We build small automation machines and sell them through dealers. Our customers sort, assemble and inspect very small parts on benches, and we need a compact six-axis robot arm to offer them with our present control cabinet.

1. Load: 1 kg at the tool face, gripper included. Reach: 465 mm from the base's vertical axis to the wrist centre.
2. Mass: 21 kg, so that one fitter can set it on a bench.
3. Speed: at least 250°/s on base, shoulder and elbow, and 500°/s on the three wrist axes. Return to a taught point within ±0.1 mm.
4. Travel: base 140° each way; shoulder 100° forward and 50° back; wrist bend 95° and tool 300° each way.
5. Space: 260 mm wide over everything, and 380 mm long at the base, cable entries included. Parked upright with the forearm level, it fits under a 700 mm shelf.
6. IP54, with no cable outside the arm.
7. The cabinet gives 220 V and servo drives for 650 W in all. Two cables come from it, for M32 (power) and M25 (signals) glands. The arm must know its position after a night without mains.
8. Bench: four M8 bolts on 145 mm (fore and aft) by 190 mm; two 6 mm dowels 190 mm apart, 13 mm ahead of the rear bolts.
9. Grippers: flat face, two 5 mm dowels on a 64 mm circle, three M4 on 67 mm, at 75°, 195° and 315° from one dowel.
10. In a power cut the loaded arm stays where it is. If base, shoulder or elbow runs away, the main structure survives, and whatever is spoilt can be changed on site.
11. Dealers change any motor or lead, and reset the zeros, with hand tools.
12. 400 a year, at a works cost of €3,500 without cabinet. We machine and assemble; tooling for the whole arm may cost €60,000, and two fitters build it.

## Design

**What the load asks of each joint**

1. The worst pose is the arm stretched level. I estimate the wrist at 1.9 kg, the forearm at 2.6, the elbow at 2.7 and the upper arm at 6.6. With the payload, J2 carries 9.81 × (1 × 0.583 + 1.9 × 0.51 + 2.6 × 0.415 + 2.7 × 0.235 + 6.6 × 0.08) = 37 N m. The same sum gives 14 N m at J3 and 2 N m at J4 and J5.

2. Repeatability rules out planetary gearheads: 5 arcminutes of play at J2 would move the tool 0.85 mm. All six axes get strain wave reducers with their own crossed roller bearings.

| Axis | Motor, ratio | At rest, N m | Rated / peak, N m | Brake, N m | Speed, °/s |
|---|---|---|---|---|---|
| J1 | 200 W, 80 | 0 | 22 / 43 | 51 | 324 |
| J2 | 200 W, 100 | 37 | 40 / 82 | 64 | 297 |
| J3 | 100 W, 80 | 14 | 17 / 43 | 26 | 337 |
| J4 | 50 W, 50 | 2 | 5.4 / 16 | 8 | 562 |
| J5 | 50 W, 50 | 2 | 5.4 / 16 | 8 | 600 |
| J6 | 50 W, 50 | small | 5.4 / 16 | 8 | 600 |

The motors add up to 650 W, and none passes 5,000 rpm. J1 only accelerates: the stretched arm has about 1.6 kg m², so 43 N m brings it to full speed in 0.2 s.

**Forks, so that the harness has a way through**

3. J2 crosses the axis of J1 310 mm above the bench. The links are 225 mm, and 239 mm with a 23 mm rise, which makes 225 + √(239² + 23²) = 465 mm. Parked, the elbow's crown is at 610 mm.

4. J2, J3 and J5 turn in forks, with the reducer on the near side and a ball bearing in the far cheek. A one-sided joint would be narrower, but motor or input shaft fills its axis and the harness would have to go outside. Here it passes through a hollow stub in the far bearing. The bearing of J2 is 80 × 100 mm for the sake of that 63 mm hole, not for its load. Cup reducers serve these three axes. Hollow ones cost more and are kept for J1 and J4, where the harness must pass the centre.

5. The J2 motor lies inside the shoulder drum and drives directly. In line with J3, a 101 mm motor would end 180 mm from the arm's middle, and the space allows 130. So it lies in the bend of the upper arm, 153 mm from J3, and drives by belt; there it also loads J2 less. J5 is built likewise. J1 and J4 have the motor beside the hollow reducer's axis. All belts run one to one, and three of the four share one pitch.

6. A fork's raw cheek stays 3 mm from the machined link in it, because sand castings vary.

**Screws that must not sink into aluminium**

7. The drives alone weigh 8.6 kg, so the links are aluminium A356-T6, with a yield of 160 MPa. An M3 head at 4 kN would press 272 MPa into it. The output screws of J1, J2, J3 and J5 therefore bear on C45 steel plates. J1 then holds 12 × 4 kN × 0.15 × 20 mm = 144 N m by friction, about 120 after settling, against the 87 that its reducer bears for a moment. J4 has no plate: eight M3 at 2 kN hold about 40 N m before settling, against its peak of 16; what settling leaves has to be worked out.

**Running into the end of travel**

8. J1 and J3 have soft steel pins in polyurethane sleeves. The sleeve takes a slow touch; in a crash the pin's neck bends and so limits the force, to an estimated 4 kN at J1. At J1 the lug's half angle of 6.5° and the 25 mm sleeve on a 62 mm radius leave 162° each way.

9. J2 has rubber blocks on steel cores. Forward, a block on the drum meets a buffer 25 mm long, and the pair should take full speed. Backward, the arm comes down on a block only 10 mm high, which should take half speed; full speed crushes it, with an estimated 15 kN, and it is renewed. Both estimates leave out the motor's push and the arm's weight; with these added, the blocks may have to grow. J4, J5 and J6 are limited by the controller alone.

**Keeping dust out and the leads alive**

10. Lip seals close J1, J4 and the far side of each fork, and O-rings the cup and flat reducers. Foam 1.5 mm thick, squeezed to 1.0, lies under covers and plates.

11. At J1 five power branches of 3.5 mm, five signal branches of 3 mm and the earth fill 43 % of a 16 mm acetal sleeve, which keeps them off the spinning input shaft. The harness is tied on both sides of J1 to J5. The loops of J2, J3 and J5 are laid at 28 mm, eight times the thickest branch. Couplers in the upper arm let each lead from there to J4, J5 and J6 be changed by itself.

12. A lithium cell behind the base's side plate keeps the encoders' turn counts while the mains are off. Its board is in the model, but cell and holder are not yet.

**Making, at 400 a year**

- Eight housings and links: sand cast and milled. Die-casting tools for eight would break the €60,000 limit. The two seats of each fork are bored in line from one side.
- Six covers from four moulds: ABS. One shoulder cover and one forearm cover fit both sides.
- Hub, stubs, input covers: turned 6061. Clamp plates and stop cores: turned C45.
- Seal races: stainless 420, hardened and ground.
- Sheet plates: laser cut. Gaskets: die cut from foam.
- Bought: motors, reducers, belts, motor pulleys, bearings, seals, connectors, glands, fasteners.

**Assembly**

1. Fit the J1 reducer, motor, belt and stop pin to the base.
2. Bolt on the turntable through its top opening; fit sleeve, lid and stops.
3. Build the J2 drive on the bench, slide it into the drum, lower the arm into its fork, and fit hub and stub.
4. Fit elbow and J3, then the J4 drive, the forearm, the wrist with J5, and J6 with the tool flange.
5. Feed the leads through J1, J2 and J4 with bare contacts, then click these into their housings; the housings on these ends are too wide for the sleeves.
6. Lay the loops, tie them, close covers, plates and rear box, and set the zeros at the paired marks.

**Check against the brief**

The model that follows still lacks the cell with its holder, and what mass and runaway call for here; these three, the costing and the buyer's answer on the gripper's cable hold up its release.

- Load and reach: 465 mm met. 1 kg: to be tested, because at rest J2 already holds 37 of its rated 40 N m, on estimated masses.
- Mass 21 kg: missed. With 9.1 kg for base and turntable, the estimates add up to 22.9 kg, 9 % over. Of the 14.3 kg that aren't drives, 1.9 must go, first from the castings; how thin these can be poured and still survive a runaway and hold ±0.1 mm has to be worked out.
- Speed: met in short moves, 297°/s for 250 at the slowest main axis and 562°/s for 500 at the slowest wrist axis; the motors then run above their rated 3,000 rpm, so how often is to be tested. Repeatability: to be tested.
- Travel: met. Base 160° for 140°, shoulder 120° and 60° for 100° and 50°, wrist bend 110° for 95°, tool 360° for 300°.
- Space: met. 231 of 260 mm over the covers, 335 of 380 mm from nose to glands, 610 of 700 mm parked.
- IP54: to be tested. No outside cable: met for the arm's own leads, but missed for a powered gripper, whose cable or air hose has no way inside. The J6 motor fills the wrist's axis, so the buyer is asked whether it may run outside.
- Cabinet, bench and gripper interfaces: met. 650 W, glands M32 and M25; bolts on 145 × 190 mm, dowels 13 mm ahead of the rear ones; tool dowels on 64 mm, three M4 on 67 mm. Position after a night without mains: met once the cell is in, as 16 hours at 0.2 mA take 3.2 mAh of its 2,000 or so.
- Power cut: met for an arm at rest, where every brake exceeds its load; how far a moving arm runs on is to be tested.
- Runaway: to be tested for the structure, where the rear shoulder stop is the weak spot; missed for repair on site, because the J1 pin can be renewed only with the turntable off. The pin must be made to come out downward, bent neck, sleeve and all, through the base's underside; whether so wide a hole fits between reducer and wall, and can be kept tight outside the J1 seal, is still to be checked. The J3 pin's neck, bent some 23°, may catch in its 16 mm hole: a way to draw it has to be worked out too.
- Service: hand tools suffice, but the J1 motor comes out through the base's underside, with the arm off its bench, and the J2 motor only with the upper arm lifted off; to be tried with a dealer, as are the leads below the couplers and the zeros. With its motor a joint loses its brake, so every dealer gets a stand, which belongs to that trial: a steel frame, clamped to a bench, that bolts to the base's four M8 holes and leaves its underside open. Its legs are 200 mm high, because the J1 motor needs 127 to come out, and straps from a post take the 13.8 kg beyond J2 before a motor is unscrewed.
- Cost: not costed. Sand castings, cup reducers, three motor sizes and shared moulds serve it. Tooling: not costed. Both need quotes, and whether two fitters can build 400 a year has to be timed on the first arms.

design.py (build123d, millimetres) builds the pieces and their assembly, and ends with product, the parts list, where each made piece names the folder of its shop programs. Part 1 of 5:

FILE: design.py
"""Compact six-axis robot arm: 1 kg payload, 465 mm reach, 21 kg, IP54."""

import math
from collections import defaultdict
from contextlib import contextmanager
from functools import cache
from typing import NamedTuple

from build123d import *


# ================================================================ axes
SHOULDER_Z = 310  # J2 above the floor
UPPER_ARM = 225  # J2 to J3
ELBOW_RISE = 23  # J4 above J3
FOREARM = 239  # J3 to the wrist centre, along J4
TOOL = 118  # wrist centre to the tool face
WRIST_DROOP, TOOL_TURN = 5, -8

# ================================================================ walls, stock and screws
# The castings of base and links are brought to T6 before they are machined, for a yield of 160 MPa. Corners that are drawn sharp have no cove
WALL, STOCK = 4.5, 1.5  # castings: wall, and stock on machined faces
DRAFT = math.tan(math.radians(1))
LEAD_IN, BLEND = 0.5, 3
EDGE_BREAK = 0.3  # on the milled edges of the castings that a hand meets; they are drawn sharp
SLIP, CLOSE = 0.04, 0.01  # off the diameter of a made pilot; of one that centres a wave generator or a bearing, h6
FORK_GAP = 3  # between a fork's raw cheek and the machined end of the link in it
COVER_WALL, COVER_SEAT, COVER_FOOT = 2.5, 4.5, 0.9  # the foot: a rim round each screw hole, which stands on the casting
GASKET, GASKET_GAP = 1.5, 1  # closed-cell foam, free and squeezed; a rebate or feet set the gap
REBATE, GASKET_PLAY, GASKET_WEB = 5, 0.5, 3.2  # round an opening, inside its plate's screws
SHEET, PLATE, THIN = 3.42, 4.76, 0.76
CLEAR = {3: 3.4, 4: 4.5, 5: 5.5, 6: 6.6, 8: 9}
HEAD = {3: 5.5, 4: 7, 5: 8.5, 6: 10, 8: 13}
KEY = {3: 2.5, 4: 3, 5: 4, 6: 5, 8: 6}
PITCH = {3: 0.5, 4: 0.7, 5: 0.8, 6: 1, 8: 1.25, 12: 1.5, 25: 1.5, 32: 1.5}
SUNK_HEAD, SUNK_DEPTH = 9, 2.25  # ISO 10642 M4, in a clearance hole
PIN_D, PIN_L, PIN_IN = 3, 8, 6  # zero pins
PIN_GRIP, GAUGE_GROOVE = 0.02, 3.175  # a pin's hole is reamed so much under; the groove takes a gauge pin
TIE_EYE, TIE_HEAD, TIE_STRAP = (8.8, 1.8), (4.6, 6.4), (3.6, 1.2)  # screw-eye cable tie
TRUNK_D, BRANCH_D = 15, 9  # of the harness in its ties
LUG_T, LUG_END, LOCK_WASHER = 0.8, 18, (4.1, 7.6, 0.9)  # earth screws


def polar(r, angle, centre=(0, 0)):
    return centre[0] + r * math.cos(math.radians(angle)), centre[1] + r * math.sin(math.radians(angle))


def bolt_circle(d, count, start=0, centre=(0, 0)):
    return [polar(d / 2, start + 360 * k / count, centre) for k in range(count)]


def four(u, v, centre=(0, 0), turn=0):
    """The corners of a rectangle of half sizes u and v."""
    return [polar(b * v, turn + 90, polar(a * u, turn, centre)) for a, b in ((-1, -1), (1, -1), (1, 1), (-1, 1))]


def bearing_of(a, b):
    return math.degrees(math.atan2(b[1] - a[1], b[0] - a[0]))


def toward(a, b, distance):
    return polar(distance, bearing_of(a, b), a)


def tie_loop(bundle):
    """The middle of a tie's loop: so far beside its screw, and above its seat."""
    return bundle / 2 + TIE_HEAD[0] + TIE_EYE[0] / 2, (bundle + TIE_STRAP[1] + TIE_HEAD[1]) / 2


TIE_REACH, TIE_RISE = tie_loop(TRUNK_D)


# ================================================================ bought drive units
class Key(NamedTuple):
    """A parallel key, DIN 6885 A, on the +x side of its shaft."""
    width: float
    length: float
    floor: float  # of the shaft's keyway, from the axis
    start: float

    @property
    def top(self):
        return self.floor + self.width

    @property
    def ends(self):
        return [(0, self.start + self.width / 2), (0, self.start + self.length - self.width / 2)]


class Motor(NamedTuple):
    """An AC servo motor with brake and encoder. Origin on the flange, shaft along +z; key and sockets on +x."""
    watts: int
    frame: float
    flange: float
    pilot: float
    holes: list
    shaft: float
    shaft_length: float
    key: Key
    end_screw: int
    stator_end: float  # these three behind the flange face
    brake_end: float
    length: float
    cap: float
    socket: float  # face of the side sockets, from the axis
    aside: float  # the middle of their block, which leaves the way to the flange's screws free
    brake: float  # N m
    grams: tuple  # stator, rotor, brake, encoder


class Plug(NamedTuple):
    """A latching crimp housing with two rows of poles along y. Origin on its socket's face; the latch lies on +x."""
    body: tuple  # thick, wide, high
    nose: tuple
    side: float  # of its socket, from the middle of the block
    coupler: str  # the socket that takes it in line
    tail: float  # its length


# Mini-Fit type, 6 poles at 4.2; Micro-Fit type, 8 poles at 3. Neither enters the other's socket.
PLUGS = {"Motor plug": Plug((9.6, 13.8, 10.4), (8, 12.2, 9.2), 7.1, "Power coupler", 23.9), "Encoder plug": Plug((6.9, 12.9, 7.3), (5.8, 11.7, 6.7), -6.6, "Encoder coupler", 16.9)}
LATCH_GAP, LATCH_T, LATCH_WIDTH, LATCH_HOOK, LATCH_CATCH, LATCH_TIP = 1, 1, 3.4, 0.6, 3, 5  # the last two: below the socket's face
SOCKET_BLOCK, SOCKET_RIM, SOCKET_WALL = (16, 28.4), 1.2, 1  # on the encoder's cap: long and wide; from its edge to a plug
COUPLER_PROUD, COUPLER_BARB = 2, 0.35  # over its panel
KEY_ROOM, CODE_DISC = 0.2, 11  # over a key, in its hub; radius
MOTOR_200 = Motor(200, 60, 7, 50, bolt_circle(70, 4, 45), 14, 30, Key(5, 20, 4, 9), 4, 52, 79, 97, 44, 26, 0, 0.64, (560, 190, 290, 60))
MOTOR_100 = Motor(100, 40, 5, 30, bolt_circle(46, 2, 45), 8, 25, Key(3, 14, 2.2, 10), 3, 53, 85, 101, 38, 23, -1.7, 0.32, (280, 90, 210, 40))
MOTOR_50 = MOTOR_100._replace(watts=50, stator_end=39, brake_end=71, length=87, brake=0.16, grams=(200, 60, 210, 40))
MOTORS = {motor.watts: motor for motor in (MOTOR_200, MOTOR_100, MOTOR_50)}
REAR_SOCKETS = (2, 3, 5)  # on these axes the sockets face rearward, on the others sideways


class Reducer(NamedTuple):
    """A strain wave unit with its crossed roller bearing. Origin on the flange's seat, output toward +z."""
    kind: str
    size: int
    ratio: int
    rated: float
    outer: float
    flange: float
    body: float
    screw: int
    holes: list
    output: float
    face: float  # of the output, above the seat
    out_screw: int
    out_holes: list
    out_depth: float
    pilot: float  # on the input side
    grams: tuple  # housing, output, wave generator
    bore: float = 0  # hollow units: for the cables
    shaft: float = 0  # hollow units: where the input shaft stands out of the output
    depth: float = 0  # hollow units: the body and the input shaft, below the seat
    input_end: float = 0
    in_holes: list = ()

    @property
    def back(self):
        return {"cup": -self.flange, "flat": 0, "hollow": -self.depth}[self.kind]


OUTPUT_PROUD, OUTPUT_PILOT, SEAL_BACK, SHAFT_PROUD = 3, 2, 3.5, 1
J1_GEAR = Reducer("hollow", 17, 80, 22, 84, 7, 64, 3, bolt_circle(74, 12), 54, 20, 3, bolt_circle(40, 12), 4.5, 32, (640, 150, 210), 19, 24, 28.5, 35.5, bolt_circle(25.5, 6))
J2_GEAR = Reducer("cup", 20, 100, 40, 93, 10, 72, 5, bolt_circle(82, 8, 22.5), 45, 28, 6, bolt_circle(32, 8), 10, 56, (690, 210, 80))
J3_GEAR = Reducer("cup", 17, 80, 22, 79, 8, 63, 4, bolt_circle(71, 6), 38, 29, 5, bolt_circle(27, 6, 30), 10, 48, (480, 150, 50))
J4_GEAR = Reducer("hollow", 14, 50, 5.4, 74, 7, 54, 3, bolt_circle(64, 8, 22.5), 45, 19, 3, bolt_circle(34, 8), 4.5, 27, (450, 105, 145), 14, 18, 26, 32.5, bolt_circle(20.5, 6))
J5_GEAR = Reducer("cup", 14, 50, 5.4, 73, 7, 56, 4, bolt_circle(65, 6, 30), 31, 27, 4, bolt_circle(23, 6), 8, 38, (380, 105, 35))
J6_GEAR = Reducer("flat", 14, 50, 5.4, 70, 15, 57, 3, bolt_circle(64, 8, 22.5), 50, 23.5, 3, bolt_circle(44, 4, 15) + bolt_circle(44, 4, -15), 6, 36, (230, 145, 35))
GEARS = {1: J1_GEAR, 2: J2_GEAR, 3: J3_GEAR, 4: J4_GEAR, 5: J5_GEAR, 6: J6_GEAR}
O_RING_CORD, O_RING_GROOVE = 1.5, (2.1, 1.15)
O_RING = {J2_GEAR.outer: 62, J3_GEAR.outer: 56, J5_GEAR.outer: 47, J6_GEAR.outer: 56}  # bore
WAVE_WEB = 2  # the wave generator's floor, which an end screw draws onto the shaft


class Belt(NamedTuple):
    """A round-tooth belt on two equal pulleys."""
    pitch: float
    teeth: int  # of a pulley
    land: float  # inside the pitch line
    groove: float
    depth: float
    back: float
    mouth: float  # a wider arc that flares a groove

    @property
    def radius(self):
        return self.pitch * self.teeth / (2 * math.pi)

    @property
    def grooves(self):
        return bolt_circle(2 * (self.radius - self.land - self.depth) + self.groove, self.teeth, 180 / self.teeth)

    @property
    def mouths(self):
        return bolt_circle(2 * (self.radius - self.land) + 0.4 * self.mouth, self.teeth, 180 / self.teeth)


BELT_5M, BELT_3M, BELT_WIDTH = Belt(5, 24, 0.57, 3.3, 2.2, 1.1, 3.969), Belt(3, 32, 0.38, 2, 1.28, 0.8, 2.381), 9
PULLEY_FACE, PULLEY_RIM, PULLEY_OVER = 11, 1.5, 2.2
RING_PULLEY, RING_PULLEY_LIP, RING_BELT = 12, 2, 6.5  # from the input shaft's end: its length, the lip that centres it, the belt's middle
J1_CENTRES, J3_CENTRES, J4_CENTRES, J5_CENTRES = 60, 153, 42, 96
BELT_TAKE_UP = 1.5  # each way, in the motor plates' slots; a strand is set to 30 N, on J1 to 55 N
SMALL_SLOTS, LARGE_SLOTS = (7, 26), (9, 39)
J4_SLOTS = [(67, -13), (67, 13), (72, 0)]  # from the motor, toward J4
WASHER = (4.3, 9, 0.8)  # ISO 7089 M4, between the heads and the slots of J4's soft plate
J4_PLATE, J4_PLATE_HOLE = 6.35, 28  # of aluminium: it leads its motor's heat to the casting, at about 2.5 K a watt

# Input shaft of J3 and J5 in its cover: z outward from the reducer's back. The pulley is a cup over the cover's boss, so that the belt pulls at the outer bearing
INPUT_D, INPUT_COLLAR, BEARING_GRIP = 8, (10, 9.4, 11.3), 0.008
INPUT_NOSE, INPUT_FLAT, INPUT_CONE = 6, 2.5, (-5, -2.3)  # the end in the wave generator; a cone of 20 degrees opens the seal's lip, clear of the flat
BEARING_D, BEARING_WIDTH, INNER_RING, SHIM = 16, 5, 10.6, (13, 16, 0.5)  # 688, sealed; a precision shim ring
BEARING_Z = (INPUT_COLLAR[1] - BEARING_WIDTH, INPUT_COLLAR[2])
BEARING_END = BEARING_Z[1] + BEARING_WIDTH
PARALLEL_KEY_B = 2  # width
PARALLEL_KEY_H = 2  # height
PARALLEL_KEY_L = 8  # length over the round ends
PARALLEL_KEY_CHAMFER = 0.2  # chamfer of the long edges
INPUT_TIP, INPUT_END, INPUT_KEY = -13, 27, Key(PARALLEL_KEY_B, PARALLEL_KEY_L, 2.8, 18)
INPUT_SPIGOT, INPUT_FLANGE, INPUT_BOSS, INPUT_LIP, INPUT_SEAL = -2.5, 4, (20.5, 17.5), 13.5, (18, 4)
CIRCLIP_GROOVE = (16.8, BEARING_Z[0] - SHIM[2] - 1.1, 1.1)  # DIN 472, 16
INPUT_TEETH, INPUT_BELT, INPUT_HUB, CUP_PLAY = (8.5, 20.5), 14, 24, 1


class Support(NamedTuple):
    """The far side of a fork: a hollow stub, a seal on its race and a floating ball bearing. z outward from the inner link's face.
    The stub's collar clamps inner ring and race against that face; its pilot stops short of any floor. The harness is tied on +x."""
    seat: float
    pilot: float  # in the inner link
    outer: float
    width: float
    race: float
    seal: float
    ledge: float  # bore of the shoulder on which the seal stops
    bore: float
    circle: float  # of its six M3 screws
    sunk: float  # their heads, where the harness sweeps over them
    grams: tuple  # inner ring, outer ring, seal

    @property
    def race_length(self):
        return SEAL_LEDGE + self.seal + 0.5

    @property
    def holes(self):
        return bolt_circle(self.circle, 6, 30)

    @property
    def bracket(self):
        return self.circle / 2 - 0.3, 0


STUB_RECESS, STUB_PILOT, STUB_PLAY, STUB_COLLAR, STUB_EARTH, STUB_THREADS = 3, 2.7, 0.3, 2, (-22, 0), 12
SEAL_LEDGE, RACE_CONE = FORK_GAP + 3, (1, 3)
LARGE_STUB = Support(80, 66, 100, 10, 85, 9, 96, 63, 72, 3.2, (62, 89, 32))
SMALL_STUB = Support(50, 50, 65, 7, 55, 8, 63.5, 37, 43.5, 0, (21, 31, 12))
SMALL_HOUSING = SMALL_STUB.race_length + SMALL_STUB.width - FORK_GAP  # of seal and bearing, from the cheek's inner face


class Clamp(NamedTuple):
    """A steel plate under the heads of a reducer's output screws, so that they take their full preload"""
    d: float
    thick: float
    wall: float  # of the casting or hub under it
    screw: int  # length


# The plates of J3 and J5 have a spigot, which centres the link on the bore of the reducer's output. The hole for it is bored with the stub's pilot.
OUTPUT_GRIP, OUTPUT_BORE = 8, (10, 4)  # metal under the output screws of J1, J2 and J4; across and deep
CLAMPS = {1: Clamp(47, 4, OUTPUT_GRIP, 16), 2: Clamp(43, 4, OUTPUT_GRIP, 20), 3: Clamp(36, 3, 6, 16), 5: Clamp(31, 2, 5, 14)}

# Harness bracket: origin between its screws on a stub's top; its leg hangs into the bore
BRACKET_T, BRACKET_FOOT, BRACKET_SCREWS = 1.52, (4, 7.5), [(0, -3.6), (0, 3.6)]
BRACKET_REACH, BRACKET_LEG, BRACKET_EARS, BRACKET_TIE = 6.7, (6, 13), (10, 2), 7.5  # to the leg; widths and lengths; down to the tie


class Stop(NamedTuple):
    """A pin of soft steel in a polyurethane sleeve, which a cast lug meets 2 degrees past each end of a range
    The sleeve takes a slow touch. In a crash the neck bends, with a force that it cannot exceed, and the pin is renewed.
    Origin on the casting's face, z toward the lugs."""
    spot: tuple
    neck: float
    proud: float
    sunk: float  # to the neck's foot, so that the hole leaves it room to bend
    root: float  # pressed in
    depth: float  # to the root's end
    head: float  # across, where the pin is put in from behind
    sleeve: float
    sleeve_length: float


SLEEVE_GRIP, STOP_GRIP, STOP_FILLET, STOP_HEAD = 0.5, 0.03, 1.5, 1.5


class Socket(NamedTuple):
    """A circular plastic connector, CPC, screwed to the inside of the plate. Origin on the front of its flange."""
    shell: int
    spot: tuple  # behind its gland
    flange: float
    thick: float
    pitch: float  # of its screws
    hole: float
    barrel: float
    ring: float  # of its plug
    pins: tuple  # rings: diameter, count

    @property
    def screws(self):
        return four(self.pitch / 2, self.pitch / 2)


# ================================================================ base and rear box: origin on the floor, on J1
DECK_Z, DECK, SKIRT_R, BASE_WALL = 170, 9, 81, 5
DOME_MID, DOME_FOOT_R = (110, 92), 123.5
BASE_HALF, BASE_BACK, BASE_FLOOR, BASE_LEAN = 84, -84.5, 16, 0.015
PAD_H, RAIL_TOP, RAIL_HALF, RAIL_FRONT, PAD_GAP = 5, 13, 104, (66, 88), (-63, 41)
RAIL_CORNERS, RAIL_COVE = (14, 9), 2.5  # behind, in front
FOOT_HOLES, FOOT_SEAT = four(72.5, 95, (-12.5, 0)), (17, 12.5)  # for M8 with a washer; width and height of its milled seat
FOOT_DOWELS = [(-72, -95), (-72, 95)]  # 6 H7, from below
NECK_BACK, NECK_HALF, NECK_TOP, NECK_WINDOW, WINDOW_R = -94, 64, 160, (38, 57), 10
NECK_STOCK = 4  # at the foot; the draft takes it down to STOCK
BOX_MID, BOX_HALF, BOX_LENGTH, BOX_EAR = 86.5, (49.5, 73), 87.5, 10
BOX_SCREWS, NECK_SCREWS = four(44, 67.5), four(57, 67.5)  # about BOX_MID
BOX_PADS = (39.5, 63)  # the box stands on its corners beyond these; the rest of its rim is set back for the gasket
PANEL_X = NECK_BACK - PLATE  # back of the connector plate
PANEL_HALF = (62, 73)
SOCKETS = {  # two shell sizes, so that the cabinet's plugs can't be swapped
    "Power": Socket(23, (-14, -18), 44.5, 4, 36.5, 40.9, 39.7, 45.2, ((0, 1), (9, 6), (17, 12), (25, 18))),
    "Encoder": Socket(17, (15, 23.5), 36.4, 2.4, 28.6, 30.7, 28.6, 34.3, ((4, 4), (10.5, 9), (17, 15)))}
EARTH_SPOTS = [(18, -14), (30, -14)]  # the supply's earth, and the wire to the links
GLANDS = {25: ((15, 22), 29), 32: ((-14, -16.5), 36)}  # thread: place, spanner size
GLAND_HEIGHT, GLAND_THREAD, GLAND_NUT, GLAND_SEAT = 27, 8, {25: (30, 3.5), 32: (36, 4)}, STOCK - BOX_LENGTH
SOCKET_TAIL, SOCKET_FRONT, SOCKET_PANEL, CABINET_PLUG = 14, 12, 3, 35  # from a flange's front; the plugs end 48 short of the glands
SIDE_MID, SIDE_HALF, SIDE_Y, SIDE_SCREWS = (0, 73.5), (48, 57.5), -82.4, four(42, 52)
SIDE_SEAT, SIDE_WINDOW, SIDE_CORNER, SIDE_PLAY = SIDE_Y + SHEET, (36, 46), 3.5, 0.3  # the last two: of the plate's recess
BOARD_MID, BOARD_HALF, BOARD_HOLES, BOARD_T, STANDOFF = (0, -5.5), (30, 25), four(24, 19), 1.6, (4.2, 10)  # about SIDE_MID
BOARD_PLUG, BOARD_CORNER, CELL_AT = (-12, -17), 3, (0, 3)
HOLDER_PEGS = (2.64, [(CELL_AT[0] + s * 23.24, CELL_AT[1] - s * 6) for s in (-1, 1)])  # holder for one AA cell
LABEL_MID, LABEL_HALF, LABEL_Y, LABEL_SCREWS = (0, 56), (44, 35), 82.2, four(35, 30)
BOTTOM_MID, BOTTOM_HALF, BOTTOM_R, BOTTOM_LAP = (17, 0), (93, 71), 46, 16
BOTTOM_SCREWS, BOTTOM_SEAT = four(42, 65) + [(-87, 0), (87, 0)], PAD_H + SHEET
BOTTOM_WINDOW, BOTTOM_WINDOW_R = [half - BOTTOM_LAP for half in BOTTOM_HALF], BOTTOM_R - BOTTOM_LAP
BREATHER_Z, BREATHER_X = 122, 98
BASE_TIE, TONGUE = (-24, TIE_REACH), (11, 19)  # the harness is tied to a tongue of the floor
# The stretched arm's 25 J bend the pin of J1 by 22 degrees, with 4 kN at most and 75 MPa in its hole
J1_STOP, J1_LUG = Stop((-62, 0), 11, 15, 13.5, 22, 37, 0, 25, 8), (6.5, 8)  # half the lug's angle, and its lower edge over the deck
J1_MOTOR_Z = DECK_Z - J1_GEAR.input_end - RING_BELT - 21.5
MARK_WIDTH = 2.381  # zero marks

# ================================================================ turntable: origin on J2
SKIRT_BOTTOM, SKIRT_TOP = DECK_Z + 1 - SHOULDER_Z, -115
TABLE_TOP, TABLE_R, TABLE_WALL, TABLE_FLOOR = -72, 62, 6, (-122, -116)
J1_FACE = DECK_Z + J1_GEAR.face - SHOULDER_Z
TABLE_HUB = (34, 50)  # radii of the cone that takes the arm's moment from the floor to the J1 output
J1_SEAL, J1_SLEEVE = (64, 80, 6), (19, 16, 83, 33, bolt_circle(26.5, 2))  # the sleeve: seat, bore, length, flange, screws
SLEEVE_FLANGE, SLEEVE_WALL = 2, 1
CHEEK_R, CHEEK_FOOT, CHEEK_NEAR, CHEEK_FAR, CHEEK_SIDE, RIM = 64, -117, -79, 69, 93, 6.5
CHEEK_BLEND, CHEEK_BEVEL = 2.5, 1.5
CHEEK_ROOM = 2 * CHEEK_R + 5  # the arm's bend is skimmed to this circle, where it passes over the raw cheeks
SHOULDER_SCREWS = [polar(59.7, a) for a in (-21, 90, 201)] + [(-32.7, -109.5), (32.7, -109.5)]
HUB_RIB = 13  # under the near cover, from the front screw's boss to the ring round the hub, which is fed through it as it freezes
SHOULDER_COVER_RIM, SHOULDER_COVER_H = 8, 19
LID_HALF, LID_R, LID_OPENING, LID_SCREWS, LID_SEAT = (49, 34.5), 8, 58, four(41, 19), TABLE_TOP - STOCK
# Stops of J2, in polyurethane rubber of 90 Shore A. Forward, the drum's block meets a buffer, which a cast lug backs; backward, the arm's waist comes down on a second block.
# The stretched arm's 20 J squeeze the buffer by 15.5, with 4.4 kN. The second block takes half speed unharmed, with 4 kN;
# full speed crushes it, with 15 kN, just short of its core, and it is renewed. A boss under the table and a pad in the waist bear that.
STOP_BLOCK, TABLE_STOP = (15, 10), (-33, 55)
STOP_BUFFER, TABLE_BUFFER, BUFFER_LUG = 25, (0.5, -43), (5, 12, 7)  # length; its screw; the lug's top, foot and height
# A steel cup in the foot of each has a spigot, which takes the shear, and holds the M4 head out of the stroke
STOP_CORE, STOP_SPIGOT, STOP_POCKET, STOP_SEAT = (12.5, 2.5), (10.5, 3), 8, 0.3  # across and high; the head's pocket, and its floor
STOP_BOSS = (11, 12)  # under the table: radius, and depth from its top
J2_PIN, J2_PIN_BOSS = -84, 1  # y; the arm's bend passes 1.5 over the boss, so the boss is milled and the pin is flush
HUB_D, HUB_FLANGE, HUB_POCKET, HUB_BORE, HUB_GRIP, HUB_SCREWS = 60, (86, 6), 44, 16, CLAMPS[2].wall, bolt_circle(74, 8, 22.5)
TABLE_TIE, TABLE_TIE_Y, TABLE_EARTH = (0, -84), -78, (-26, -60)  # under the near cover
# The guard lies between the harness and the turning stub: radii, how far below J2 it begins, and its lower end
GUARD_RING, GUARD_TOP, GUARD_FOOT, GUARD_SCREWS = (30, 47), -13, -66, [(-26, -58), (26, -58)]
GUARD_T, GUARD_RELIEF = 3, (92, 1.3)

# ================================================================ upper arm: origin on J2
DRUM_R, DRUM_NEAR, DRUM_FAR, RING_NEAR = 60, -48, CHEEK_FAR - FORK_GAP, -66
RING_FLOOR, RING_SPIGOT, RING_SCREWS, RING_SEAT, RING_PIN = (-40, -28), 100, bolt_circle(109, 8, 22.5), -61, -60
J2_FACE = RING_FLOOR[0] - J2_GEAR.flange - J2_GEAR.face
DRUM_FLANGE = (14, 58, 73)  # at the drum's near end: its length, and the radii of the cone to which the waist is cored out round it
J2_LEADS = 120  # where the harness enters the drum, and the motor has its sockets
BEND, BEND_R, ELBOW_R, ELBOW_AT = (-64, 86), 41, 48, (0, UPPER_ARM)
ARM_BACK_R, ARM_FRONT_R = 800, 250
ARM_SIDE, FORK_HALF, FORK_BOSS, FORK_CONE = 90, 63, 54, (41, 75)
WAIST_ROWS = [  # from J2 toward the bend: near side, far side, front, back
    (0, -39, 59, -46, 58), (25, -43, 62, -45, 59), (50, -50, 64, -35, 56), (70, -57, 66, -30, 51.5), (90, -62, 66, -32, 46), (112, -64, 66, -30, 39.5)]
WAIST_CROWN, WAIST_BLEND, DRUM_BLEND, FORK_ROUND = 150, 7, 10, 2.5
THROAT_WALL = 7.5  # the ridge in the throat is cored out from inside
ARM_SCREWS = [(-48.5, 225), (19.5, 180), (-87.2, 132.6), (-23.2, 97.2), (-73, 50.5)]
ARM_COVER_RIM = [(0, 0), (7, 0.3), (9.5, 1.2), (10.5, 3.5)]  # height, inset
ARM_COVER_DOME = [(15, 7), (19, 13), (22, 21), (23.7, 29), (24.3, 36)]
DRUM_STOP = (54, -40.5)  # angle above the front, y
WAIST_PAD = (polar(70, 177), 11)  # inside, where the waist meets its stop block; radius
J3_SEAT = -71
J3_MOTOR, J3_LINE = toward(ELBOW_AT, BEND, J3_CENTRES), bearing_of(BEND, ELBOW_AT)
J3_MOTOR_Y = J3_SEAT - J3_GEAR.flange + 1


def on_the_arm(distance, aside=0):
    """So far from the bend toward J3, and toward the front."""
    return polar(aside, J3_LINE - 90, toward(BEND, ELBOW_AT, distance))


# Under the far cover a tray carries the couplers of J4, J5 and J6, and the service loop of J3 slides on it
TRAY_Y, TRAY_T, TRAY_END, TRAY_PLAY = 82, 2, 112, 2
TRAY_SCREWS, TRAY_EYE = [on_the_arm(-11, -2), on_the_arm(68, 4)], (53, 4)  # the eye passes the earth wire
COUPLER_ROWS, COUPLER_LANES = {4: 3, 5: 20, 6: 37}, (5.5, -11.5)
LOOP_TIE, ARM_RUN = (84, -30.5), TRAY_Y + TRAY_T + TIE_RISE
ARM_TIE, ARM_EARTH, ARM_EARTH_Y = on_the_arm(LOOP_TIE[0], LOOP_TIE[1] + TIE_REACH), on_the_arm(TRAY_EYE[0], -28), 72
# The forearm's 7 J bend the pin of J3, in the far cheek, by 23 degrees, with 2.1 kN at most and 80 MPa in its hole
J3_STOP = Stop(polar(47.5, -120, ELBOW_AT), 7, 5.5, 10, 16, 25, 18, 14, 5)
J3_LUGS, J3_LUG_TOP = ((38, 52), (30, 49.5)), FORK_BOSS - 1.5  # radii and angles of the elbow's two lugs

# ================================================================ elbow: origin on J3
ELBOW_NOSE, NOSE_R, ELBOW_BOSS, J4_AT = 87.5, 46.5, FORK_BOSS - FORK_GAP, (0, ELBOW_RISE)
ELBOW_ROWS = [  # x, half width, top, bottom, height of the widest line, fullness above and below
    (-100, 35, 34, -44, -5, 2.6, 3.6),
    (-75, 42, 52.5, -47.5, 0, 2.5, 3.4),
    (-50, 45.5, 63.5, -51, 5, 2.35, 3),
    (-20, 47.3, 68.5, -54, 10, 2.25, 2.7),
    (15, 48.2, 70, -54, 14, 2.22, 2.6),
    (38, 48.4, 70.6, -53, 17, 2.2, 2.5),
    (55, 48, 70.4, -45, 20, 2.08, 2.25),
    (72, 47, 70, -27, 23, 2, 2),
    (ELBOW_NOSE + STOCK, NOSE_R, ELBOW_RISE + NOSE_R, ELBOW_RISE - NOSE_R, ELBOW_RISE, 2, 2)]
HOOD_BACK, HOOD_FRONT, HOOD_STEP, ELBOW_BACK, HOOD_LUG = -94, 30, 40, -44, 5
HOOD_ROUND = 8
HOOD_RELIEF = 0.3  # at the upper joint; the hood seats on the lower one alone, and its four screws pull on either side of that seat's middle
HOOD_UPPER, HOOD_LOWER = [(-35, 48), (35, 48)], [(-29, -40), (29, -40)]
J3_FACE = J3_SEAT + J3_GEAR.face
J4_SEAT, J4_BULKHEAD, J4_ROOM = 76.5, 65.5, 76
J3_MARK = (54, 0)
CROWN_PADS = ((45, 54, 5, 66, 74.5), (66, 70, 2, 66, 72.5))  # x from and to, half width, z from and to
BELLY_PAD = ((-57, 36, 45, 11), (-53, 33, 44.5, 14), (-48, 26, 41, 23), (-42, 14, 34, 40))  # z, ends and width of a blister that blends into the belly
BELLY_THREADS, CROWN_THREAD = [(36.5, 0), (45.5, 0)], (49.5, 0)

# ================================================================ forearm and wrist: origin on J5
FOREARM_ROOT, J4_FACE = ELBOW_NOSE + 1 - FOREARM, J4_SEAT + J4_GEAR.face - FOREARM
J4_SEAL, J4_SLEEVE, J4_SPIGOT = (54, 68, 5), (14, 11, 77, 27.5, bolt_circle(21.2, 2, 90)), (74, 1.5)
FOREARM_SIDE, FOREARM_FORK, FOREARM_HALF, FOREARM_NOSE = 65, 45, 46.5, (5.5, 43.5)
FOREARM_SADDLE = ((-130, 0), 68, 98)
FOREARM_SCREWS = [(x, s * z) for x, z in ((-113, 42.8), (-52, 41.3), (-13.5, 40.7)) for s in (-1, 1)]
FOREARM_COVER_RIM, FOREARM_COVER_H = 10, 31
WEB_HOLE, WEB_SEAT = 42, -61  # the way to the J4 output screws
J5_SEAT = -59
J5_FACE = J5_SEAT + J5_GEAR.face
FOREARM_TIE, FOREARM_EARTH = (-50, -tie_loop(BRANCH_D)[0]), (-66, 31)
WRIST_HALF, WRIST_R, WRIST_FLAT, WRIST_SIDE, WRIST_FRONT, WRIST_BOSS = 39, 42, 11, 33, 82, FOREARM_FORK - FORK_GAP
WRIST_SCREWS, WRIST_PIN = four(31, 31), (54, 0)
J6_SEAT, J6_RIM, J6_SPIGOT = 88, (77, 4), (60, 4)
J6_FACE = J6_SEAT + J6_GEAR.face
FLANGE_D, FLANGE_BORE, FLANGE_BACK, FLANGE_FLOOR, FLANGE_SUNK = 78, 72, 93, 107, (6, 3.2)
FLANGE_PINS, FLANGE_THREADS = bolt_circle(64, 2), bolt_circle(67, 3, 75)


# ================================================================ what is machined on the castings
class Cut(NamedTuple):
    """A machined feature, cut from one side. Spots are (y, z), (x, z) or (x, y); mouth and floor lie along the side's axis.
    kind: drill, blind (with the drill's cone), tap, ream, counterbore, countersink; sink (milled round), seat (bored, with a lead-in), paired seat (bored from the other side,
    in line with the seat there), collar (milled round a spigot of diameter d, out to `was`);
    face and pocket (between two corners, d is twice the corner radius); slot and keyway (between two points). was: the cast or earlier hole."""
    name: str
    kind: str
    side: str
    spots: list
    d: float
    mouth: float
    floor: float
    was: float = 0


def moved(spots, by):
    return [(u + by[0], v + by[1]) for u, v in spots]


def span(half, centre=(0, 0), more=0):
    return moved([(-half[0] - more, -half[1] - more), (half[0] + more, half[1] + more)], centre)


def both_sides(name, kind, spots, d, mouth, floor):
    return [Cut(name, kind, side, spots, d, s * mouth, s * floor) for side, s in (("-Y", -1), ("+Y", 1))]


def plate_seats(centre, slots, reach, turn=0):
    """The two strips that a motor plate lies on."""
    corners = four(reach, slots[1], centre, turn)
    return corners[:2], corners[2:]


def far_seat(support, face, side, centre=(0, 0)):
    """face: of the inner link."""
    cored = support.ledge - 2 * STOCK
    return [
        Cut("far bearing seat", "seat", "+Y", [centre], support.outer, side, face + SEAL_LEDGE, cored),
        Cut("ledge of the seal", "sink", "+Y", [centre], support.ledge, face + SEAL_LEDGE, face + FORK_GAP - STOCK - 0.5, cored)]


def gauge_groove(pin, near, far):
    """At zero, a gauge pin that lies in it is in line with the next link's hole or pin."""
    return Cut("zero groove", "slot", "+X", [(near, pin[1]), (far, pin[1])], GAUGE_GROOVE, pin[0] + PIN_D / 2, pin[0] - GAUGE_GROOVE / 2)


def pivot_cuts(axis, face, boss, across):
    """Both ends of elbow or wrist: a cup reducer's output on the near side, a stub on the far side. Both are centred by bores from the far side."""
    gear, stub, wall = GEARS[axis], SMALL_STUB, face + CLAMPS[axis].wall
    step, cored = face - OUTPUT_PROUD + 0.5, stub.bore - 2 * STOCK
    return [
        Cut("boss", "sink", "+Y", ORIGIN, across, boss + STOCK, boss, cored),
        Cut("stub pilot", "seat", "+Y", ORIGIN, stub.pilot, boss, boss - STUB_RECESS, cored),
        Cut("cable bore", "sink", "+Y", ORIGIN, stub.bore, boss - STUB_RECESS, boss - STUB_THREADS - 4, cored),
        Cut("stub screws", "tap", "+Y", stub.holes, 3, boss - STUB_RECESS, boss - STUB_THREADS - 3),
        Cut("seat of the clamp plate", "sink", "+Y", ORIGIN, stub.bore - 0.5, wall + STOCK + 0.5, wall),
        Cut("output pilot", "seat", "+Y", ORIGIN, OUTPUT_BORE[0], wall, face - 1),
        Cut("boss", "sink", "-Y", ORIGIN, across, -boss - STOCK, -boss),
        Cut("room for the reducer", "sink", "-Y", ORIGIN, gear.body + 2, -boss, step),
        Cut("seat of the output", "sink", "-Y", ORIGIN, gear.output + 1, step, face),
        Cut("output screws", "drill", "-Y", gear.out_holes, CLEAR[gear.out_screw], face, wall + STOCK)]


def stop_seat(spots, face, wall):
    floor = face - STOP_SPIGOT[1] - 0.2
    return [Cut("stop cores", "blind", "+Z", spots, STOP_SPIGOT[0], face, floor), Cut("stop screws", "tap", "+Z", spots, 4, floor - 1.8, face - wall)]


def rebate(side, window, radius, centre, face):
    """The step round an opening in which its gasket lies."""
    return Cut("gasket rebate", "pocket", side, span(window, centre, REBATE), 2 * (radius + REBATE), face, face + GASKET_GAP, 2 * REBATE)


def hollow_output_cuts(gear, sleeve, side, face):
    """A hollow reducer's output, with its cable sleeve, under turntable or forearm."""
    seat, _, _, flange, spots = sleeve
    relief, top = face + SHAFT_PROUD + 0.5, face + OUTPUT_GRIP + STOCK
    return [
        Cut("room for the reducer", "sink", side, ORIGIN, gear.body + 4, face - SEAL_BACK, face - OUTPUT_PILOT),
        Cut("output pilot", "seat", side, ORIGIN, gear.output, face - OUTPUT_PILOT, face),
        Cut("room for the input shaft", "sink", side, ORIGIN, flange - 1.5, face, relief),
        Cut("sleeve seat", "seat", side, ORIGIN, seat, relief, top + 0.5),
        Cut("sleeve screws", "tap", side, spots, 3, relief, top),
        Cut("output screws", "drill", side, gear.out_holes, CLEAR[3], face, top)]


ORIGIN = [(0, 0)]
BASE_CUTS = [
    Cut("pads", "face", "-Z", span((100, 108), (-5, 0)), 0, -STOCK, 0),
    Cut("bottom plate recess", "pocket", "-Z", span(BOTTOM_HALF, BOTTOM_MID, 0.3), 2 * BOTTOM_R + 0.6, PAD_H, BOTTOM_SEAT, BOTTOM_LAP + 4),
    rebate("-Z", BOTTOM_WINDOW, BOTTOM_WINDOW_R, BOTTOM_MID, BOTTOM_SEAT),
    *[Cut("motor plate seat", "slot", "-Z", ends, 19.05, J1_MOTOR_Z + PLATE - STOCK, J1_MOTOR_Z + PLATE) for ends in plate_seats((J1_CENTRES, 0), LARGE_SLOTS, 11)],
    Cut("floor bolts", "drill", "-Z", FOOT_HOLES, CLEAR[8], 0, RAIL_TOP),
    Cut("floor dowels", "ream", "-Z", FOOT_DOWELS, 6, 0, 8),
    *[Cut("seat of a floor bolt", "slot", "+Y" if y > 0 else "-Y", [(x + s * FOOT_SEAT[0] / 2, FOOT_SEAT[1] + 19.05 / 2) for s in (-1, 1)], 19.05,
          math.copysign(RAIL_HALF, y), y - math.copysign(FOOT_SEAT[0] / 2, y)) for x, y in FOOT_HOLES],
    Cut("bottom plate screws", "tap", "-Z", moved(BOTTOM_SCREWS, BOTTOM_MID), 4, BOTTOM_SEAT, BASE_FLOOR),
    Cut("tie screw", "tap", "-Z", [BASE_TIE], 4, *TONGUE),
    Cut("motor plate screws", "tap", "-Z", four(*LARGE_SLOTS, (J1_CENTRES, 0)), 5, J1_MOTOR_Z + PLATE, J1_MOTOR_Z + PLATE + 11),
    Cut("deck", "face", "+Z", span((SKIRT_R + 2, SKIRT_R + 2)), 0, DECK_Z + STOCK, DECK_Z),
    Cut("reducer seat", "seat", "+Z", ORIGIN, J1_GEAR.body, DECK_Z, DECK_Z - DECK - 1, J1_GEAR.body - 2 * STOCK),
    Cut("zero mark", "slot", "+Z", [(SKIRT_R - 0.5, 0), (SKIRT_R + 6, 0)], MARK_WIDTH, DECK_Z, DECK_Z - 6),
    Cut("reducer screws", "tap", "+Z", J1_GEAR.holes, J1_GEAR.screw, DECK_Z, DECK_Z - DECK),
    Cut("stop pin's seat", "seat", "+Z", [J1_STOP.spot], J1_STOP.root, DECK_Z, DECK_Z - J1_STOP.depth),
    Cut("hole to drive it out", "drill", "+Z", [J1_STOP.spot], 8, DECK_Z - J1_STOP.depth, DECK_Z - J1_STOP.depth - 5),
    Cut("neck", "face", "-X", [(-RAIL_HALF - 1, -2), (RAIL_HALF + 1, NECK_TOP + 1)], 0, NECK_BACK - NECK_STOCK - 0.5, NECK_BACK),
    rebate("-X", NECK_WINDOW, WINDOW_R, (0, BOX_MID), NECK_BACK),
    Cut("box screws", "tap", "-X", moved(BOX_SCREWS, (0, BOX_MID)), 6, NECK_BACK, NECK_BACK + 12),
    Cut("connector plate screws", "tap", "-X", moved(NECK_SCREWS, (0, BOX_MID)), 5, NECK_BACK, NECK_BACK + 10),
    Cut("side plate recess", "pocket", "-Y", span(SIDE_HALF, SIDE_MID, SIDE_PLAY), 2 * SIDE_CORNER, -BASE_HALF, SIDE_SEAT, 26),
    rebate("-Y", SIDE_WINDOW, WINDOW_R, SIDE_MID, SIDE_SEAT),
    Cut("side plate screws", "tap", "-Y", moved(SIDE_SCREWS, SIDE_MID), 4, SIDE_SEAT, SIDE_SEAT + 7.5),
    Cut("rating plate seat", "pocket", "+Y", span(LABEL_HALF, LABEL_MID, 0.5), 7, BASE_HALF, LABEL_Y),
    Cut("rating plate screws", "tap", "+Y", moved(LABEL_SCREWS, LABEL_MID), 3, LABEL_Y, LABEL_Y - 5.5),
    Cut("breather seat", "sink", "+X", [(0, BREATHER_Z)], 21, BREATHER_X + 8, BREATHER_X),
    Cut("breather", "tap", "+X", [(0, BREATHER_Z)], 12, BREATHER_X, BREATHER_X - 7)]
BOX_CUTS = [
    Cut("rim", "face", "+X", span(BOX_HALF, more=2), 0, STOCK, 0),
    *[Cut("gasket rebate", "pocket", "+X", span(half), 20, 0, -GASKET_GAP, 22) for half in ((BOX_HALF[0] + 11, BOX_PADS[1]), (BOX_PADS[0], BOX_HALF[1] + 11))],
    Cut("screws", "drill", "+X", BOX_SCREWS, CLEAR[6], 0, -BOX_EAR),
    *[Cut(f"gland M{d}", "sink", "-X", [place], d + 0.3, -BOX_LENGTH, WALL + 1 - BOX_LENGTH) for d, (place, _) in GLANDS.items()],
    *[Cut(f"seat of gland M{d}", "sink", "-X", [place], spanner + 6, -BOX_LENGTH, GLAND_SEAT, d) for d, (place, spanner) in GLANDS.items()]]
TURNTABLE_CUTS = [
    Cut("skirt", "face", "-Z", span((SKIRT_R + 2, SKIRT_R + 2)), 0, SKIRT_BOTTOM - STOCK, SKIRT_BOTTOM),
    Cut("seal seat", "seat", "-Z", ORIGIN, J1_SEAL[1], J1_FACE - SEAL_BACK - J1_SEAL[2], J1_FACE - SEAL_BACK, J1_SEAL[1] - 2 * STOCK),
    *hollow_output_cuts(J1_GEAR, J1_SLEEVE, "-Z", J1_FACE),
    Cut("zero mark", "slot", "-Z", [(SKIRT_R, 0), (SKIRT_R + 4, 0)], MARK_WIDTH, SKIRT_BOTTOM, SKIRT_BOTTOM + 7),
    Cut("seat of the output screws", "sink", "+Z", ORIGIN, 48, J1_FACE + OUTPUT_GRIP + STOCK + 0.5, J1_FACE + OUTPUT_GRIP, J1_SLEEVE[0]),
    Cut("lid recess", "pocket", "+Z", span(LID_HALF, more=0.3), 2 * LID_R + 0.6, TABLE_TOP, LID_SEAT),
    Cut("gasket rebate", "sink", "+Z", ORIGIN, LID_OPENING + 2 * REBATE, LID_SEAT, LID_SEAT - GASKET_GAP, LID_OPENING - 2),
    Cut("lid screws", "tap", "+Z", LID_SCREWS, 4, LID_SEAT, LID_SEAT - 7.5),
    *stop_seat([TABLE_BUFFER, TABLE_STOP], TABLE_TOP, STOP_BOSS[1]),
    *both_sides("cheek", "face", [(-CHEEK_R - 4, CHEEK_FOOT - 2), (CHEEK_R + 4, CHEEK_R + 2)], 0, CHEEK_SIDE + STOCK, CHEEK_SIDE),
    Cut("hub seat", "paired seat", "-Y", ORIGIN, HUB_D, -CHEEK_SIDE, CHEEK_NEAR + 2, HUB_D - 2 * STOCK),
    Cut("hub screws", "tap", "-Y", HUB_SCREWS, 5, -CHEEK_SIDE, 9.5 - CHEEK_SIDE),
    *far_seat(LARGE_STUB, DRUM_FAR, CHEEK_SIDE),
    *both_sides("cover screws", "tap", SHOULDER_SCREWS, 4, CHEEK_SIDE, CHEEK_SIDE - 8),
    Cut("tie screw", "tap", "-Y", [TABLE_TIE], 4, TABLE_TIE_Y, TABLE_TIE_Y + 8),
    Cut("earth screw", "tap", "-Y", [TABLE_EARTH], 4, -CHEEK_SIDE, 8 - CHEEK_SIDE),
    Cut("guard screws", "tap", "+Y", GUARD_SCREWS, 4, CHEEK_SIDE, CHEEK_SIDE - 8),
    Cut("zero boss", "sink", "+X", [(J2_PIN, 0)], 12, CHEEK_R + J2_PIN_BOSS + STOCK, CHEEK_R + J2_PIN_BOSS),
    Cut("zero pin", "ream", "+X", [(J2_PIN, 0)], PIN_D - PIN_GRIP, CHEEK_R + J2_PIN_BOSS, CHEEK_R + J2_PIN_BOSS - PIN_L)]

UPPER_ARM_CUTS = [
    *both_sides("rim", "face", [(BEND[0] - BEND_R - 3, BEND[1] - BEND_R - 2), (ELBOW_R + 3, UPPER_ARM + ELBOW_R + 2)], 0, ARM_SIDE + STOCK, ARM_SIDE),
    Cut("drum end", "sink", "-Y", ORIGIN, 2 * DRUM_R + 4, DRUM_NEAR - 10, DRUM_NEAR, RING_SPIGOT - 2 * STOCK),
    Cut("ring pilot", "seat", "-Y", ORIGIN, RING_SPIGOT, DRUM_NEAR, RING_FLOOR[1] + 1, RING_SPIGOT - 2 * STOCK),
    Cut("room for the reducer", "sink", "-Y", [ELBOW_AT], J3_GEAR.outer + 2, J3_SEAT - STOCK - 0.5, J3_SEAT, J3_GEAR.body - 2 * STOCK),
    Cut("reducer seat", "paired seat", "-Y", [ELBOW_AT], J3_GEAR.body, J3_SEAT, 2 - FORK_BOSS, J3_GEAR.body - 2 * STOCK),
    *[Cut("motor plate seat", "slot", "-Y", ends, 11.113, J3_MOTOR_Y - STOCK, J3_MOTOR_Y) for ends in plate_seats(J3_MOTOR, SMALL_SLOTS, 8, J3_LINE)],
    Cut("flat for the stop block", "slot", "-Y", [polar(10, DRUM_STOP[0] + way, polar(DRUM_R + 19.05 / 2, DRUM_STOP[0])) for way in (-90, 90)], 19.05, DRUM_NEAR, DRUM_STOP[1] + STOP_BLOCK[0] / 2 + 0.5),
    Cut("ring screws", "tap", "-Y", RING_SCREWS, 4, DRUM_NEAR, DRUM_NEAR + 9),
    Cut("reducer screws", "tap", "-Y", moved(J3_GEAR.holes, ELBOW_AT), 4, J3_SEAT, J3_SEAT + 9.5),
    Cut("motor plate screws", "tap", "-Y", four(*SMALL_SLOTS, J3_MOTOR, J3_LINE), 4, J3_MOTOR_Y, J3_MOTOR_Y + 8.5),
    Cut("room for the near cheek", "sink", "-Y", ORIGIN, CHEEK_ROOM, -ARM_SIDE, CHEEK_NEAR + FORK_GAP, 2 * DRUM_R + 4),
    Cut("room for the far cheek", "sink", "+Y", ORIGIN, CHEEK_ROOM, ARM_SIDE, DRUM_FAR + STOCK + 0.5, 2 * DRUM_R + 4),
    Cut("drum end", "sink", "+Y", ORIGIN, CHEEK_ROOM, DRUM_FAR + STOCK + 0.5, DRUM_FAR, LARGE_STUB.pilot - 2 * STOCK),
    Cut("stub pilot", "paired seat", "+Y", ORIGIN, LARGE_STUB.pilot, DRUM_FAR, DRUM_FAR - STUB_THREADS - 1, LARGE_STUB.pilot - 2 * STOCK),
    Cut("stub screws", "tap", "+Y", LARGE_STUB.holes, 3, DRUM_FAR, DRUM_FAR - STUB_THREADS),
    *far_seat(SMALL_STUB, ELBOW_BOSS, FORK_BOSS + SMALL_HOUSING, ELBOW_AT),
    Cut("seat of the stop pin's head", "sink", "+Y", [J3_STOP.spot], J3_STOP.root + 12, FORK_BOSS + J3_STOP.depth + STOCK, FORK_BOSS + J3_STOP.depth),
    Cut("stop pin", "ream", "+Y", [J3_STOP.spot], J3_STOP.root, FORK_BOSS + J3_STOP.depth, FORK_BOSS - 1),
    gauge_groove((J3_MARK[0], UPPER_ARM), -FORK_HALF - 4, 2 - FORK_BOSS),
    *both_sides("cover screws", "tap", ARM_SCREWS, 4, ARM_SIDE, ARM_SIDE - 8),
    Cut("seat of the earth lug", "sink", "+Y", [ARM_EARTH], 13, ARM_EARTH_Y + STOCK, ARM_EARTH_Y),
    Cut("earth screw", "tap", "+Y", [ARM_EARTH], 4, ARM_EARTH_Y, ARM_EARTH_Y - 8),
    Cut("seats of the tray", "sink", "+Y", [*TRAY_SCREWS, ARM_TIE], 13, TRAY_Y + STOCK, TRAY_Y),
    Cut("tray screws", "tap", "+Y", [*TRAY_SCREWS, ARM_TIE], 4, TRAY_Y, TRAY_Y - 7.5)]
ELBOW_CUTS = [
    Cut("nose", "face", "+X", span((NOSE_R + 2, NOSE_R + 2), J4_AT), 0, ELBOW_NOSE + STOCK, ELBOW_NOSE),
    Cut("room for the reducer", "sink", "+X", [J4_AT], J4_ROOM, ELBOW_NOSE, J4_SEAT, J4_GEAR.body - 2 * STOCK),
    Cut("reducer seat", "seat", "+X", [J4_AT], J4_GEAR.body, J4_SEAT, J4_BULKHEAD - 1, J4_GEAR.body - 2 * STOCK),
    Cut("reducer screws", "tap", "+X", moved(J4_GEAR.holes, J4_AT), 3, J4_SEAT, J4_SEAT - 8),
    Cut("hood screws, upper", "tap", "-X", HOOD_UPPER, 3, HOOD_FRONT, HOOD_FRONT + 8),
    Cut("hood screws, lower", "tap", "-X", HOOD_LOWER, 3, ELBOW_BACK, ELBOW_BACK + 8),
    Cut("motor plate screws", "tap", "-X", [(y, ELBOW_RISE - J4_CENTRES + up) for up, y in J4_SLOTS], 4, HOOD_FRONT, HOOD_FRONT + 9),
    Cut("tops of the stop lugs", "sink", "+Y", ORIGIN, 2 * J3_LUGS[0][1] + 4, J3_LUG_TOP + STOCK, J3_LUG_TOP, 2 * J3_LUGS[0][0] - 4),
    *pivot_cuts(3, J3_FACE, ELBOW_BOSS, 92),
    Cut("J4 zero mark", "slot", "-Y", [(ELBOW_NOSE - 10, ELBOW_RISE), (ELBOW_NOSE + 2, ELBOW_RISE)], MARK_WIDTH, -NOSE_R - 1, 1 - NOSE_R),
    Cut("J3 zero hole", "counterbore", "-Y", [J3_MARK], PIN_D, -51, -47),
    Cut("threads in the belly pad", "tap", "-Z", BELLY_THREADS, 4, BELLY_PAD[0][0] - 0.4, BELLY_PAD[0][0] + 4.5),
    Cut("thread in the crown pad", "tap", "+Z", [CROWN_THREAD], 4, CROWN_PADS[0][4] + 0.3, CROWN_PADS[0][4] - 4.5)]
HOOD_CUTS = [
    Cut("upper joint", "face", "+X", [(-50, HOOD_STEP - 3), (50, ELBOW_RISE + NOSE_R + 4)], 0, HOOD_FRONT + STOCK, HOOD_FRONT - HOOD_RELIEF),
    Cut("upper screws", "drill", "+X", HOOD_UPPER, CLEAR[3], HOOD_FRONT - HOOD_RELIEF, HOOD_FRONT - HOOD_LUG),
    Cut("lower screws", "drill", "+X", HOOD_LOWER, CLEAR[3], ELBOW_BACK, ELBOW_BACK - HOOD_LUG)]
FOREARM_CUTS = [
    Cut("spigot end", "face", "-X", span((NOSE_R + 2, NOSE_R + 2)), 0, FOREARM_ROOT - J4_SPIGOT[1] - STOCK, FOREARM_ROOT - J4_SPIGOT[1]),
    Cut("spigot", "collar", "-X", ORIGIN, J4_SPIGOT[0], FOREARM_ROOT - J4_SPIGOT[1], FOREARM_ROOT, 2 * NOSE_R + 6),
    Cut("seal seat", "seat", "-X", ORIGIN, J4_SEAL[1], FOREARM_ROOT - J4_SPIGOT[1], J4_FACE - SEAL_BACK),
    *hollow_output_cuts(J4_GEAR, J4_SLEEVE, "-X", J4_FACE),
    Cut("plug seat", "sink", "+X", ORIGIN, WEB_HOLE + 6, WEB_SEAT + 6, WEB_SEAT, WEB_HOLE - 2 * STOCK),
    Cut("web hole", "sink", "+X", ORIGIN, WEB_HOLE, WEB_SEAT, WEB_SEAT - 9, WEB_HOLE - 2 * STOCK),
    Cut("seat of the output screws", "sink", "+X", ORIGIN, WEB_HOLE - 1, J4_FACE + OUTPUT_GRIP + STOCK + 0.5, J4_FACE + OUTPUT_GRIP, J4_SLEEVE[0]),
    *both_sides("rim", "face", [(-140, -FOREARM_HALF - 3), (52, FOREARM_HALF + 3)], 0, FOREARM_SIDE + STOCK, FOREARM_SIDE),
    Cut("room for the reducer", "sink", "-Y", ORIGIN, J5_GEAR.outer + 1, -FOREARM_SIDE, J5_SEAT, J5_GEAR.body - 2 * STOCK),
    Cut("reducer seat", "paired seat", "-Y", ORIGIN, J5_GEAR.body, J5_SEAT, 2 - FOREARM_FORK, J5_GEAR.body - 2 * STOCK),
    Cut("J4 zero mark", "slot", "-Y", [(FOREARM_ROOT - 1, 0), (FOREARM_ROOT + 4, 0)], MARK_WIDTH, -NOSE_R - 5, 1 - NOSE_R),
    Cut("reducer screws", "tap", "-Y", J5_GEAR.holes, 4, J5_SEAT, J5_SEAT + 10.1),
    Cut("motor plate screws", "tap", "-Y", four(*SMALL_SLOTS, (-J5_CENTRES, 0)), 4, -FOREARM_SIDE, 9 - FOREARM_SIDE),
    *far_seat(SMALL_STUB, WRIST_BOSS, FOREARM_FORK + SMALL_HOUSING),
    gauge_groove(WRIST_PIN, -FOREARM_FORK - 13, 1 - FOREARM_FORK),
    *both_sides("cover screws", "tap", FOREARM_SCREWS, 3, FOREARM_SIDE, FOREARM_SIDE - 8),
    Cut("tie and earth screws", "tap", "+Y", [FOREARM_TIE, FOREARM_EARTH], 4, FOREARM_SIDE, FOREARM_SIDE - 8)]
WRIST_CUTS = [
    Cut("front", "face", "+X", span((WRIST_HALF + 2, WRIST_R + 2)), 0, WRIST_FRONT + STOCK, WRIST_FRONT),
    Cut("plate pilot", "seat", "+X", ORIGIN, J6_SPIGOT[0], WRIST_FRONT, WRIST_FRONT - 12, J6_SPIGOT[0] - 2 * STOCK),
    Cut("plate screws", "tap", "+X", WRIST_SCREWS, 4, WRIST_FRONT, WRIST_FRONT - 7.5),
    *pivot_cuts(5, J5_FACE, WRIST_BOSS, 68),
    Cut("zero pin", "ream", "-Y", [WRIST_PIN], PIN_D - PIN_GRIP, -WRIST_HALF, PIN_IN - WRIST_HALF)]


# ================================================================ sketching aids
def across(y):
    """The plane at y, in which a side view (x, z) is drawn."""
    return Plane.XZ.offset(-y)


def along(x):
    """The plane at x, in which an end view (y, z) is drawn."""
    return Plane.YZ.offset(x)


def level(z):
    return Plane.XY.offset(z)


def outline(start, *steps):
    """A closed outline. A step is a corner, a pair [on the way, end] for an arc, or a longer list for a spline."""
    edges, here = [], start
    for step in (*steps, start):
        if not isinstance(step, list):
            if math.dist(here, step) > 1e-6:
                edges.append(Edge.make_line(here, step))
            here = step
            continue
        edges.append(Edge.make_three_point_arc(here, *step) if len(step) == 2 else Edge.make_spline([Vector(p) for p in (here, *step)]))
        here = step[-1]
    return Face(Wire(edges))


def rounded(face, radius):
    return face.fillet_2d(radius, face.vertices())


def panel(u0, u1, v0, v1, radius=0):
    face = outline((u0, v0), (u1, v0), (u1, v1), (u0, v1))
    return rounded(face, radius) if radius else face


def disc(radius, centre=(0, 0)):
    return Face(Wire.make_circle(radius, Plane((*centre, 0))))


def inset(face, by):
    return Face(face.outer_wire().offset_2d(-by, kind=Kind.INTERSECTION)) if by else face


def stack(*sections, ruled=True):
    """A solid through (plane, outline) pairs."""
    return Solid.make_loft([(plane * face).outer_wire() for plane, face in sections], ruled)


def prism(plane, face, a, b):
    """The outline from a to b along the axis that plane() stands on."""
    return Solid.extrude(plane(a) * face, plane(b).origin - plane(a).origin)


def drafted(shape, near, far):
    """A side view shape(inset) from y = near to y = far, with draft from the parting at y = 0."""
    return stack(*[(across(y), shape(DRAFT * (abs(y) - max(-near, far)))) for y in (near, 0, far)])


def post(plane, centre, radius, a, b, tip=None):
    """A round boss from a to b, tapering to the radius tip."""
    start = plane(a).from_local_coords(centre)
    base = Plane(start, z_dir=plane(b).origin - plane(a).origin)
    return Solid.make_cone(radius, tip, abs(b - a), base) if tip else Solid.make_cylinder(radius, abs(b - a), base)


def spun(face, axis):
    return Solid.revolve(face, 360, axis)


def meeting(a, ra, b, rb):
    """Where two circles cross, on the left of the way from a to b."""
    d = math.dist(a, b)
    turn = math.degrees(math.acos((ra * ra + d * d - rb * rb) / (2 * ra * d)))
    return polar(ra, bearing_of(a, b) + turn, a)


def halfway(a, b):
    return (a[0] + b[0]) / 2, (a[1] + b[1]) / 2


def slot(a, b, width):
    way, r = bearing_of(a, b), width / 2
    return outline(polar(r, way + 90, a), [polar(r, way + 180, a), polar(r, way - 90, a)], polar(r, way - 90, b), [polar(r, way, b), polar(r, way + 90, b)])


def around(half, centre=(0, 0), radius=0, more=0):
    (u0, v0), (u1, v1) = span(half, centre, more)
    return panel(u0, u1, v0, v1, radius)


def chamfered(corners):
    """A profile's corners; a third number breaks that corner by so much."""
    points = []
    for before, corner, after in zip(corners[-1:] + corners, corners, corners[1:] + corners[:1]):
        points += [toward(corner[:2], other, corner[2]) for other in (before, after)] if len(corner) == 3 else [corner]
    return points


def turned(corners):
    """A half section of (radius, z) corners, revolved about z."""
    return spun(Plane.XZ * outline(*chamfered(corners)), Axis.Z)


def tube(inner, outer, a, b, edge=0):
    edge = (edge,) if edge else ()
    return turned([(inner / 2, a, *edge), (outer / 2, a, *edge), (outer / 2, b, *edge), (inner / 2, b, *edge)])


PLANES = {"X": along, "Y": across, "Z": level}


def cutters(cut):
    """The metal that a Cut takes away."""
    plane, out = PLANES[cut.side[1]], 1 if cut.side[0] == "+" else -1
    mouth, r = cut.mouth + out * 0.3, cut.d / 2
    if cut.kind in ("face", "pocket"):
        (u0, v0), (u1, v1) = cut.spots
        return [prism(plane, panel(u0, u1, v0, v1, r), mouth, cut.floor)]
    if cut.kind in ("slot", "keyway"):
        return [prism(plane, slot(*cut.spots, cut.d), mouth, cut.floor)]
    if cut.kind == "collar":
        return [post(plane, cut.spots[0], cut.was / 2, mouth, cut.floor) - post(plane, cut.spots[0], r, mouth, cut.floor)]
    if cut.kind == "countersink":
        return [post(plane, spot, r + 0.3, mouth, cut.floor, r - abs(cut.mouth - cut.floor)) for spot in cut.spots]
    holes = [post(plane, spot, r, mouth, cut.floor) for spot in cut.spots]
    if cut.kind == "blind":
        holes = [hole + post(plane, spot, r, cut.floor, cut.floor - out * 0.6 * (r - 1), 1) for hole, spot in zip(holes, cut.spots)]
    if "seat" in cut.kind:
        holes = [hole + post(plane, spot, r + LEAD_IN + 0.3, mouth, cut.mouth - out * (LEAD_IN + 0.5), r - 0.5) for hole, spot in zip(holes, cut.spots)]
    return holes


def machined(blank, cuts, *hollows):
    with BuildPart() as part:
        add(blank)
        for hollow in hollows:
            add(hollow, mode=Mode.SUBTRACT)
        for cut in cuts:
            add(cutters(cut), mode=Mode.SUBTRACT)
    return part.part


# ================================================================ base and rear box
def dome(wall=0):
    """The base's dome, cut flat at the sides and the back."""
    with BuildPart() as part:
        top = DECK_Z + STOCK
        revolve(Plane.XZ * outline((0, PAD_H), (DOME_FOOT_R - wall, PAD_H), [(DOME_MID[0] - 1.03 * wall, DOME_MID[1]), (SKIRT_R - 0.8 - 1.1 * wall, top)], (0, top)), axis=Axis.Z)
        plan = panel(BASE_BACK + wall, 150, wall - BASE_HALF, BASE_HALF - wall, 13 - wall)
        add(stack((level(0), plan), (level(180), inset(plan, 180 * BASE_LEAN))), mode=Mode.INTERSECT)  # the flats lean in for draft
    return part.part
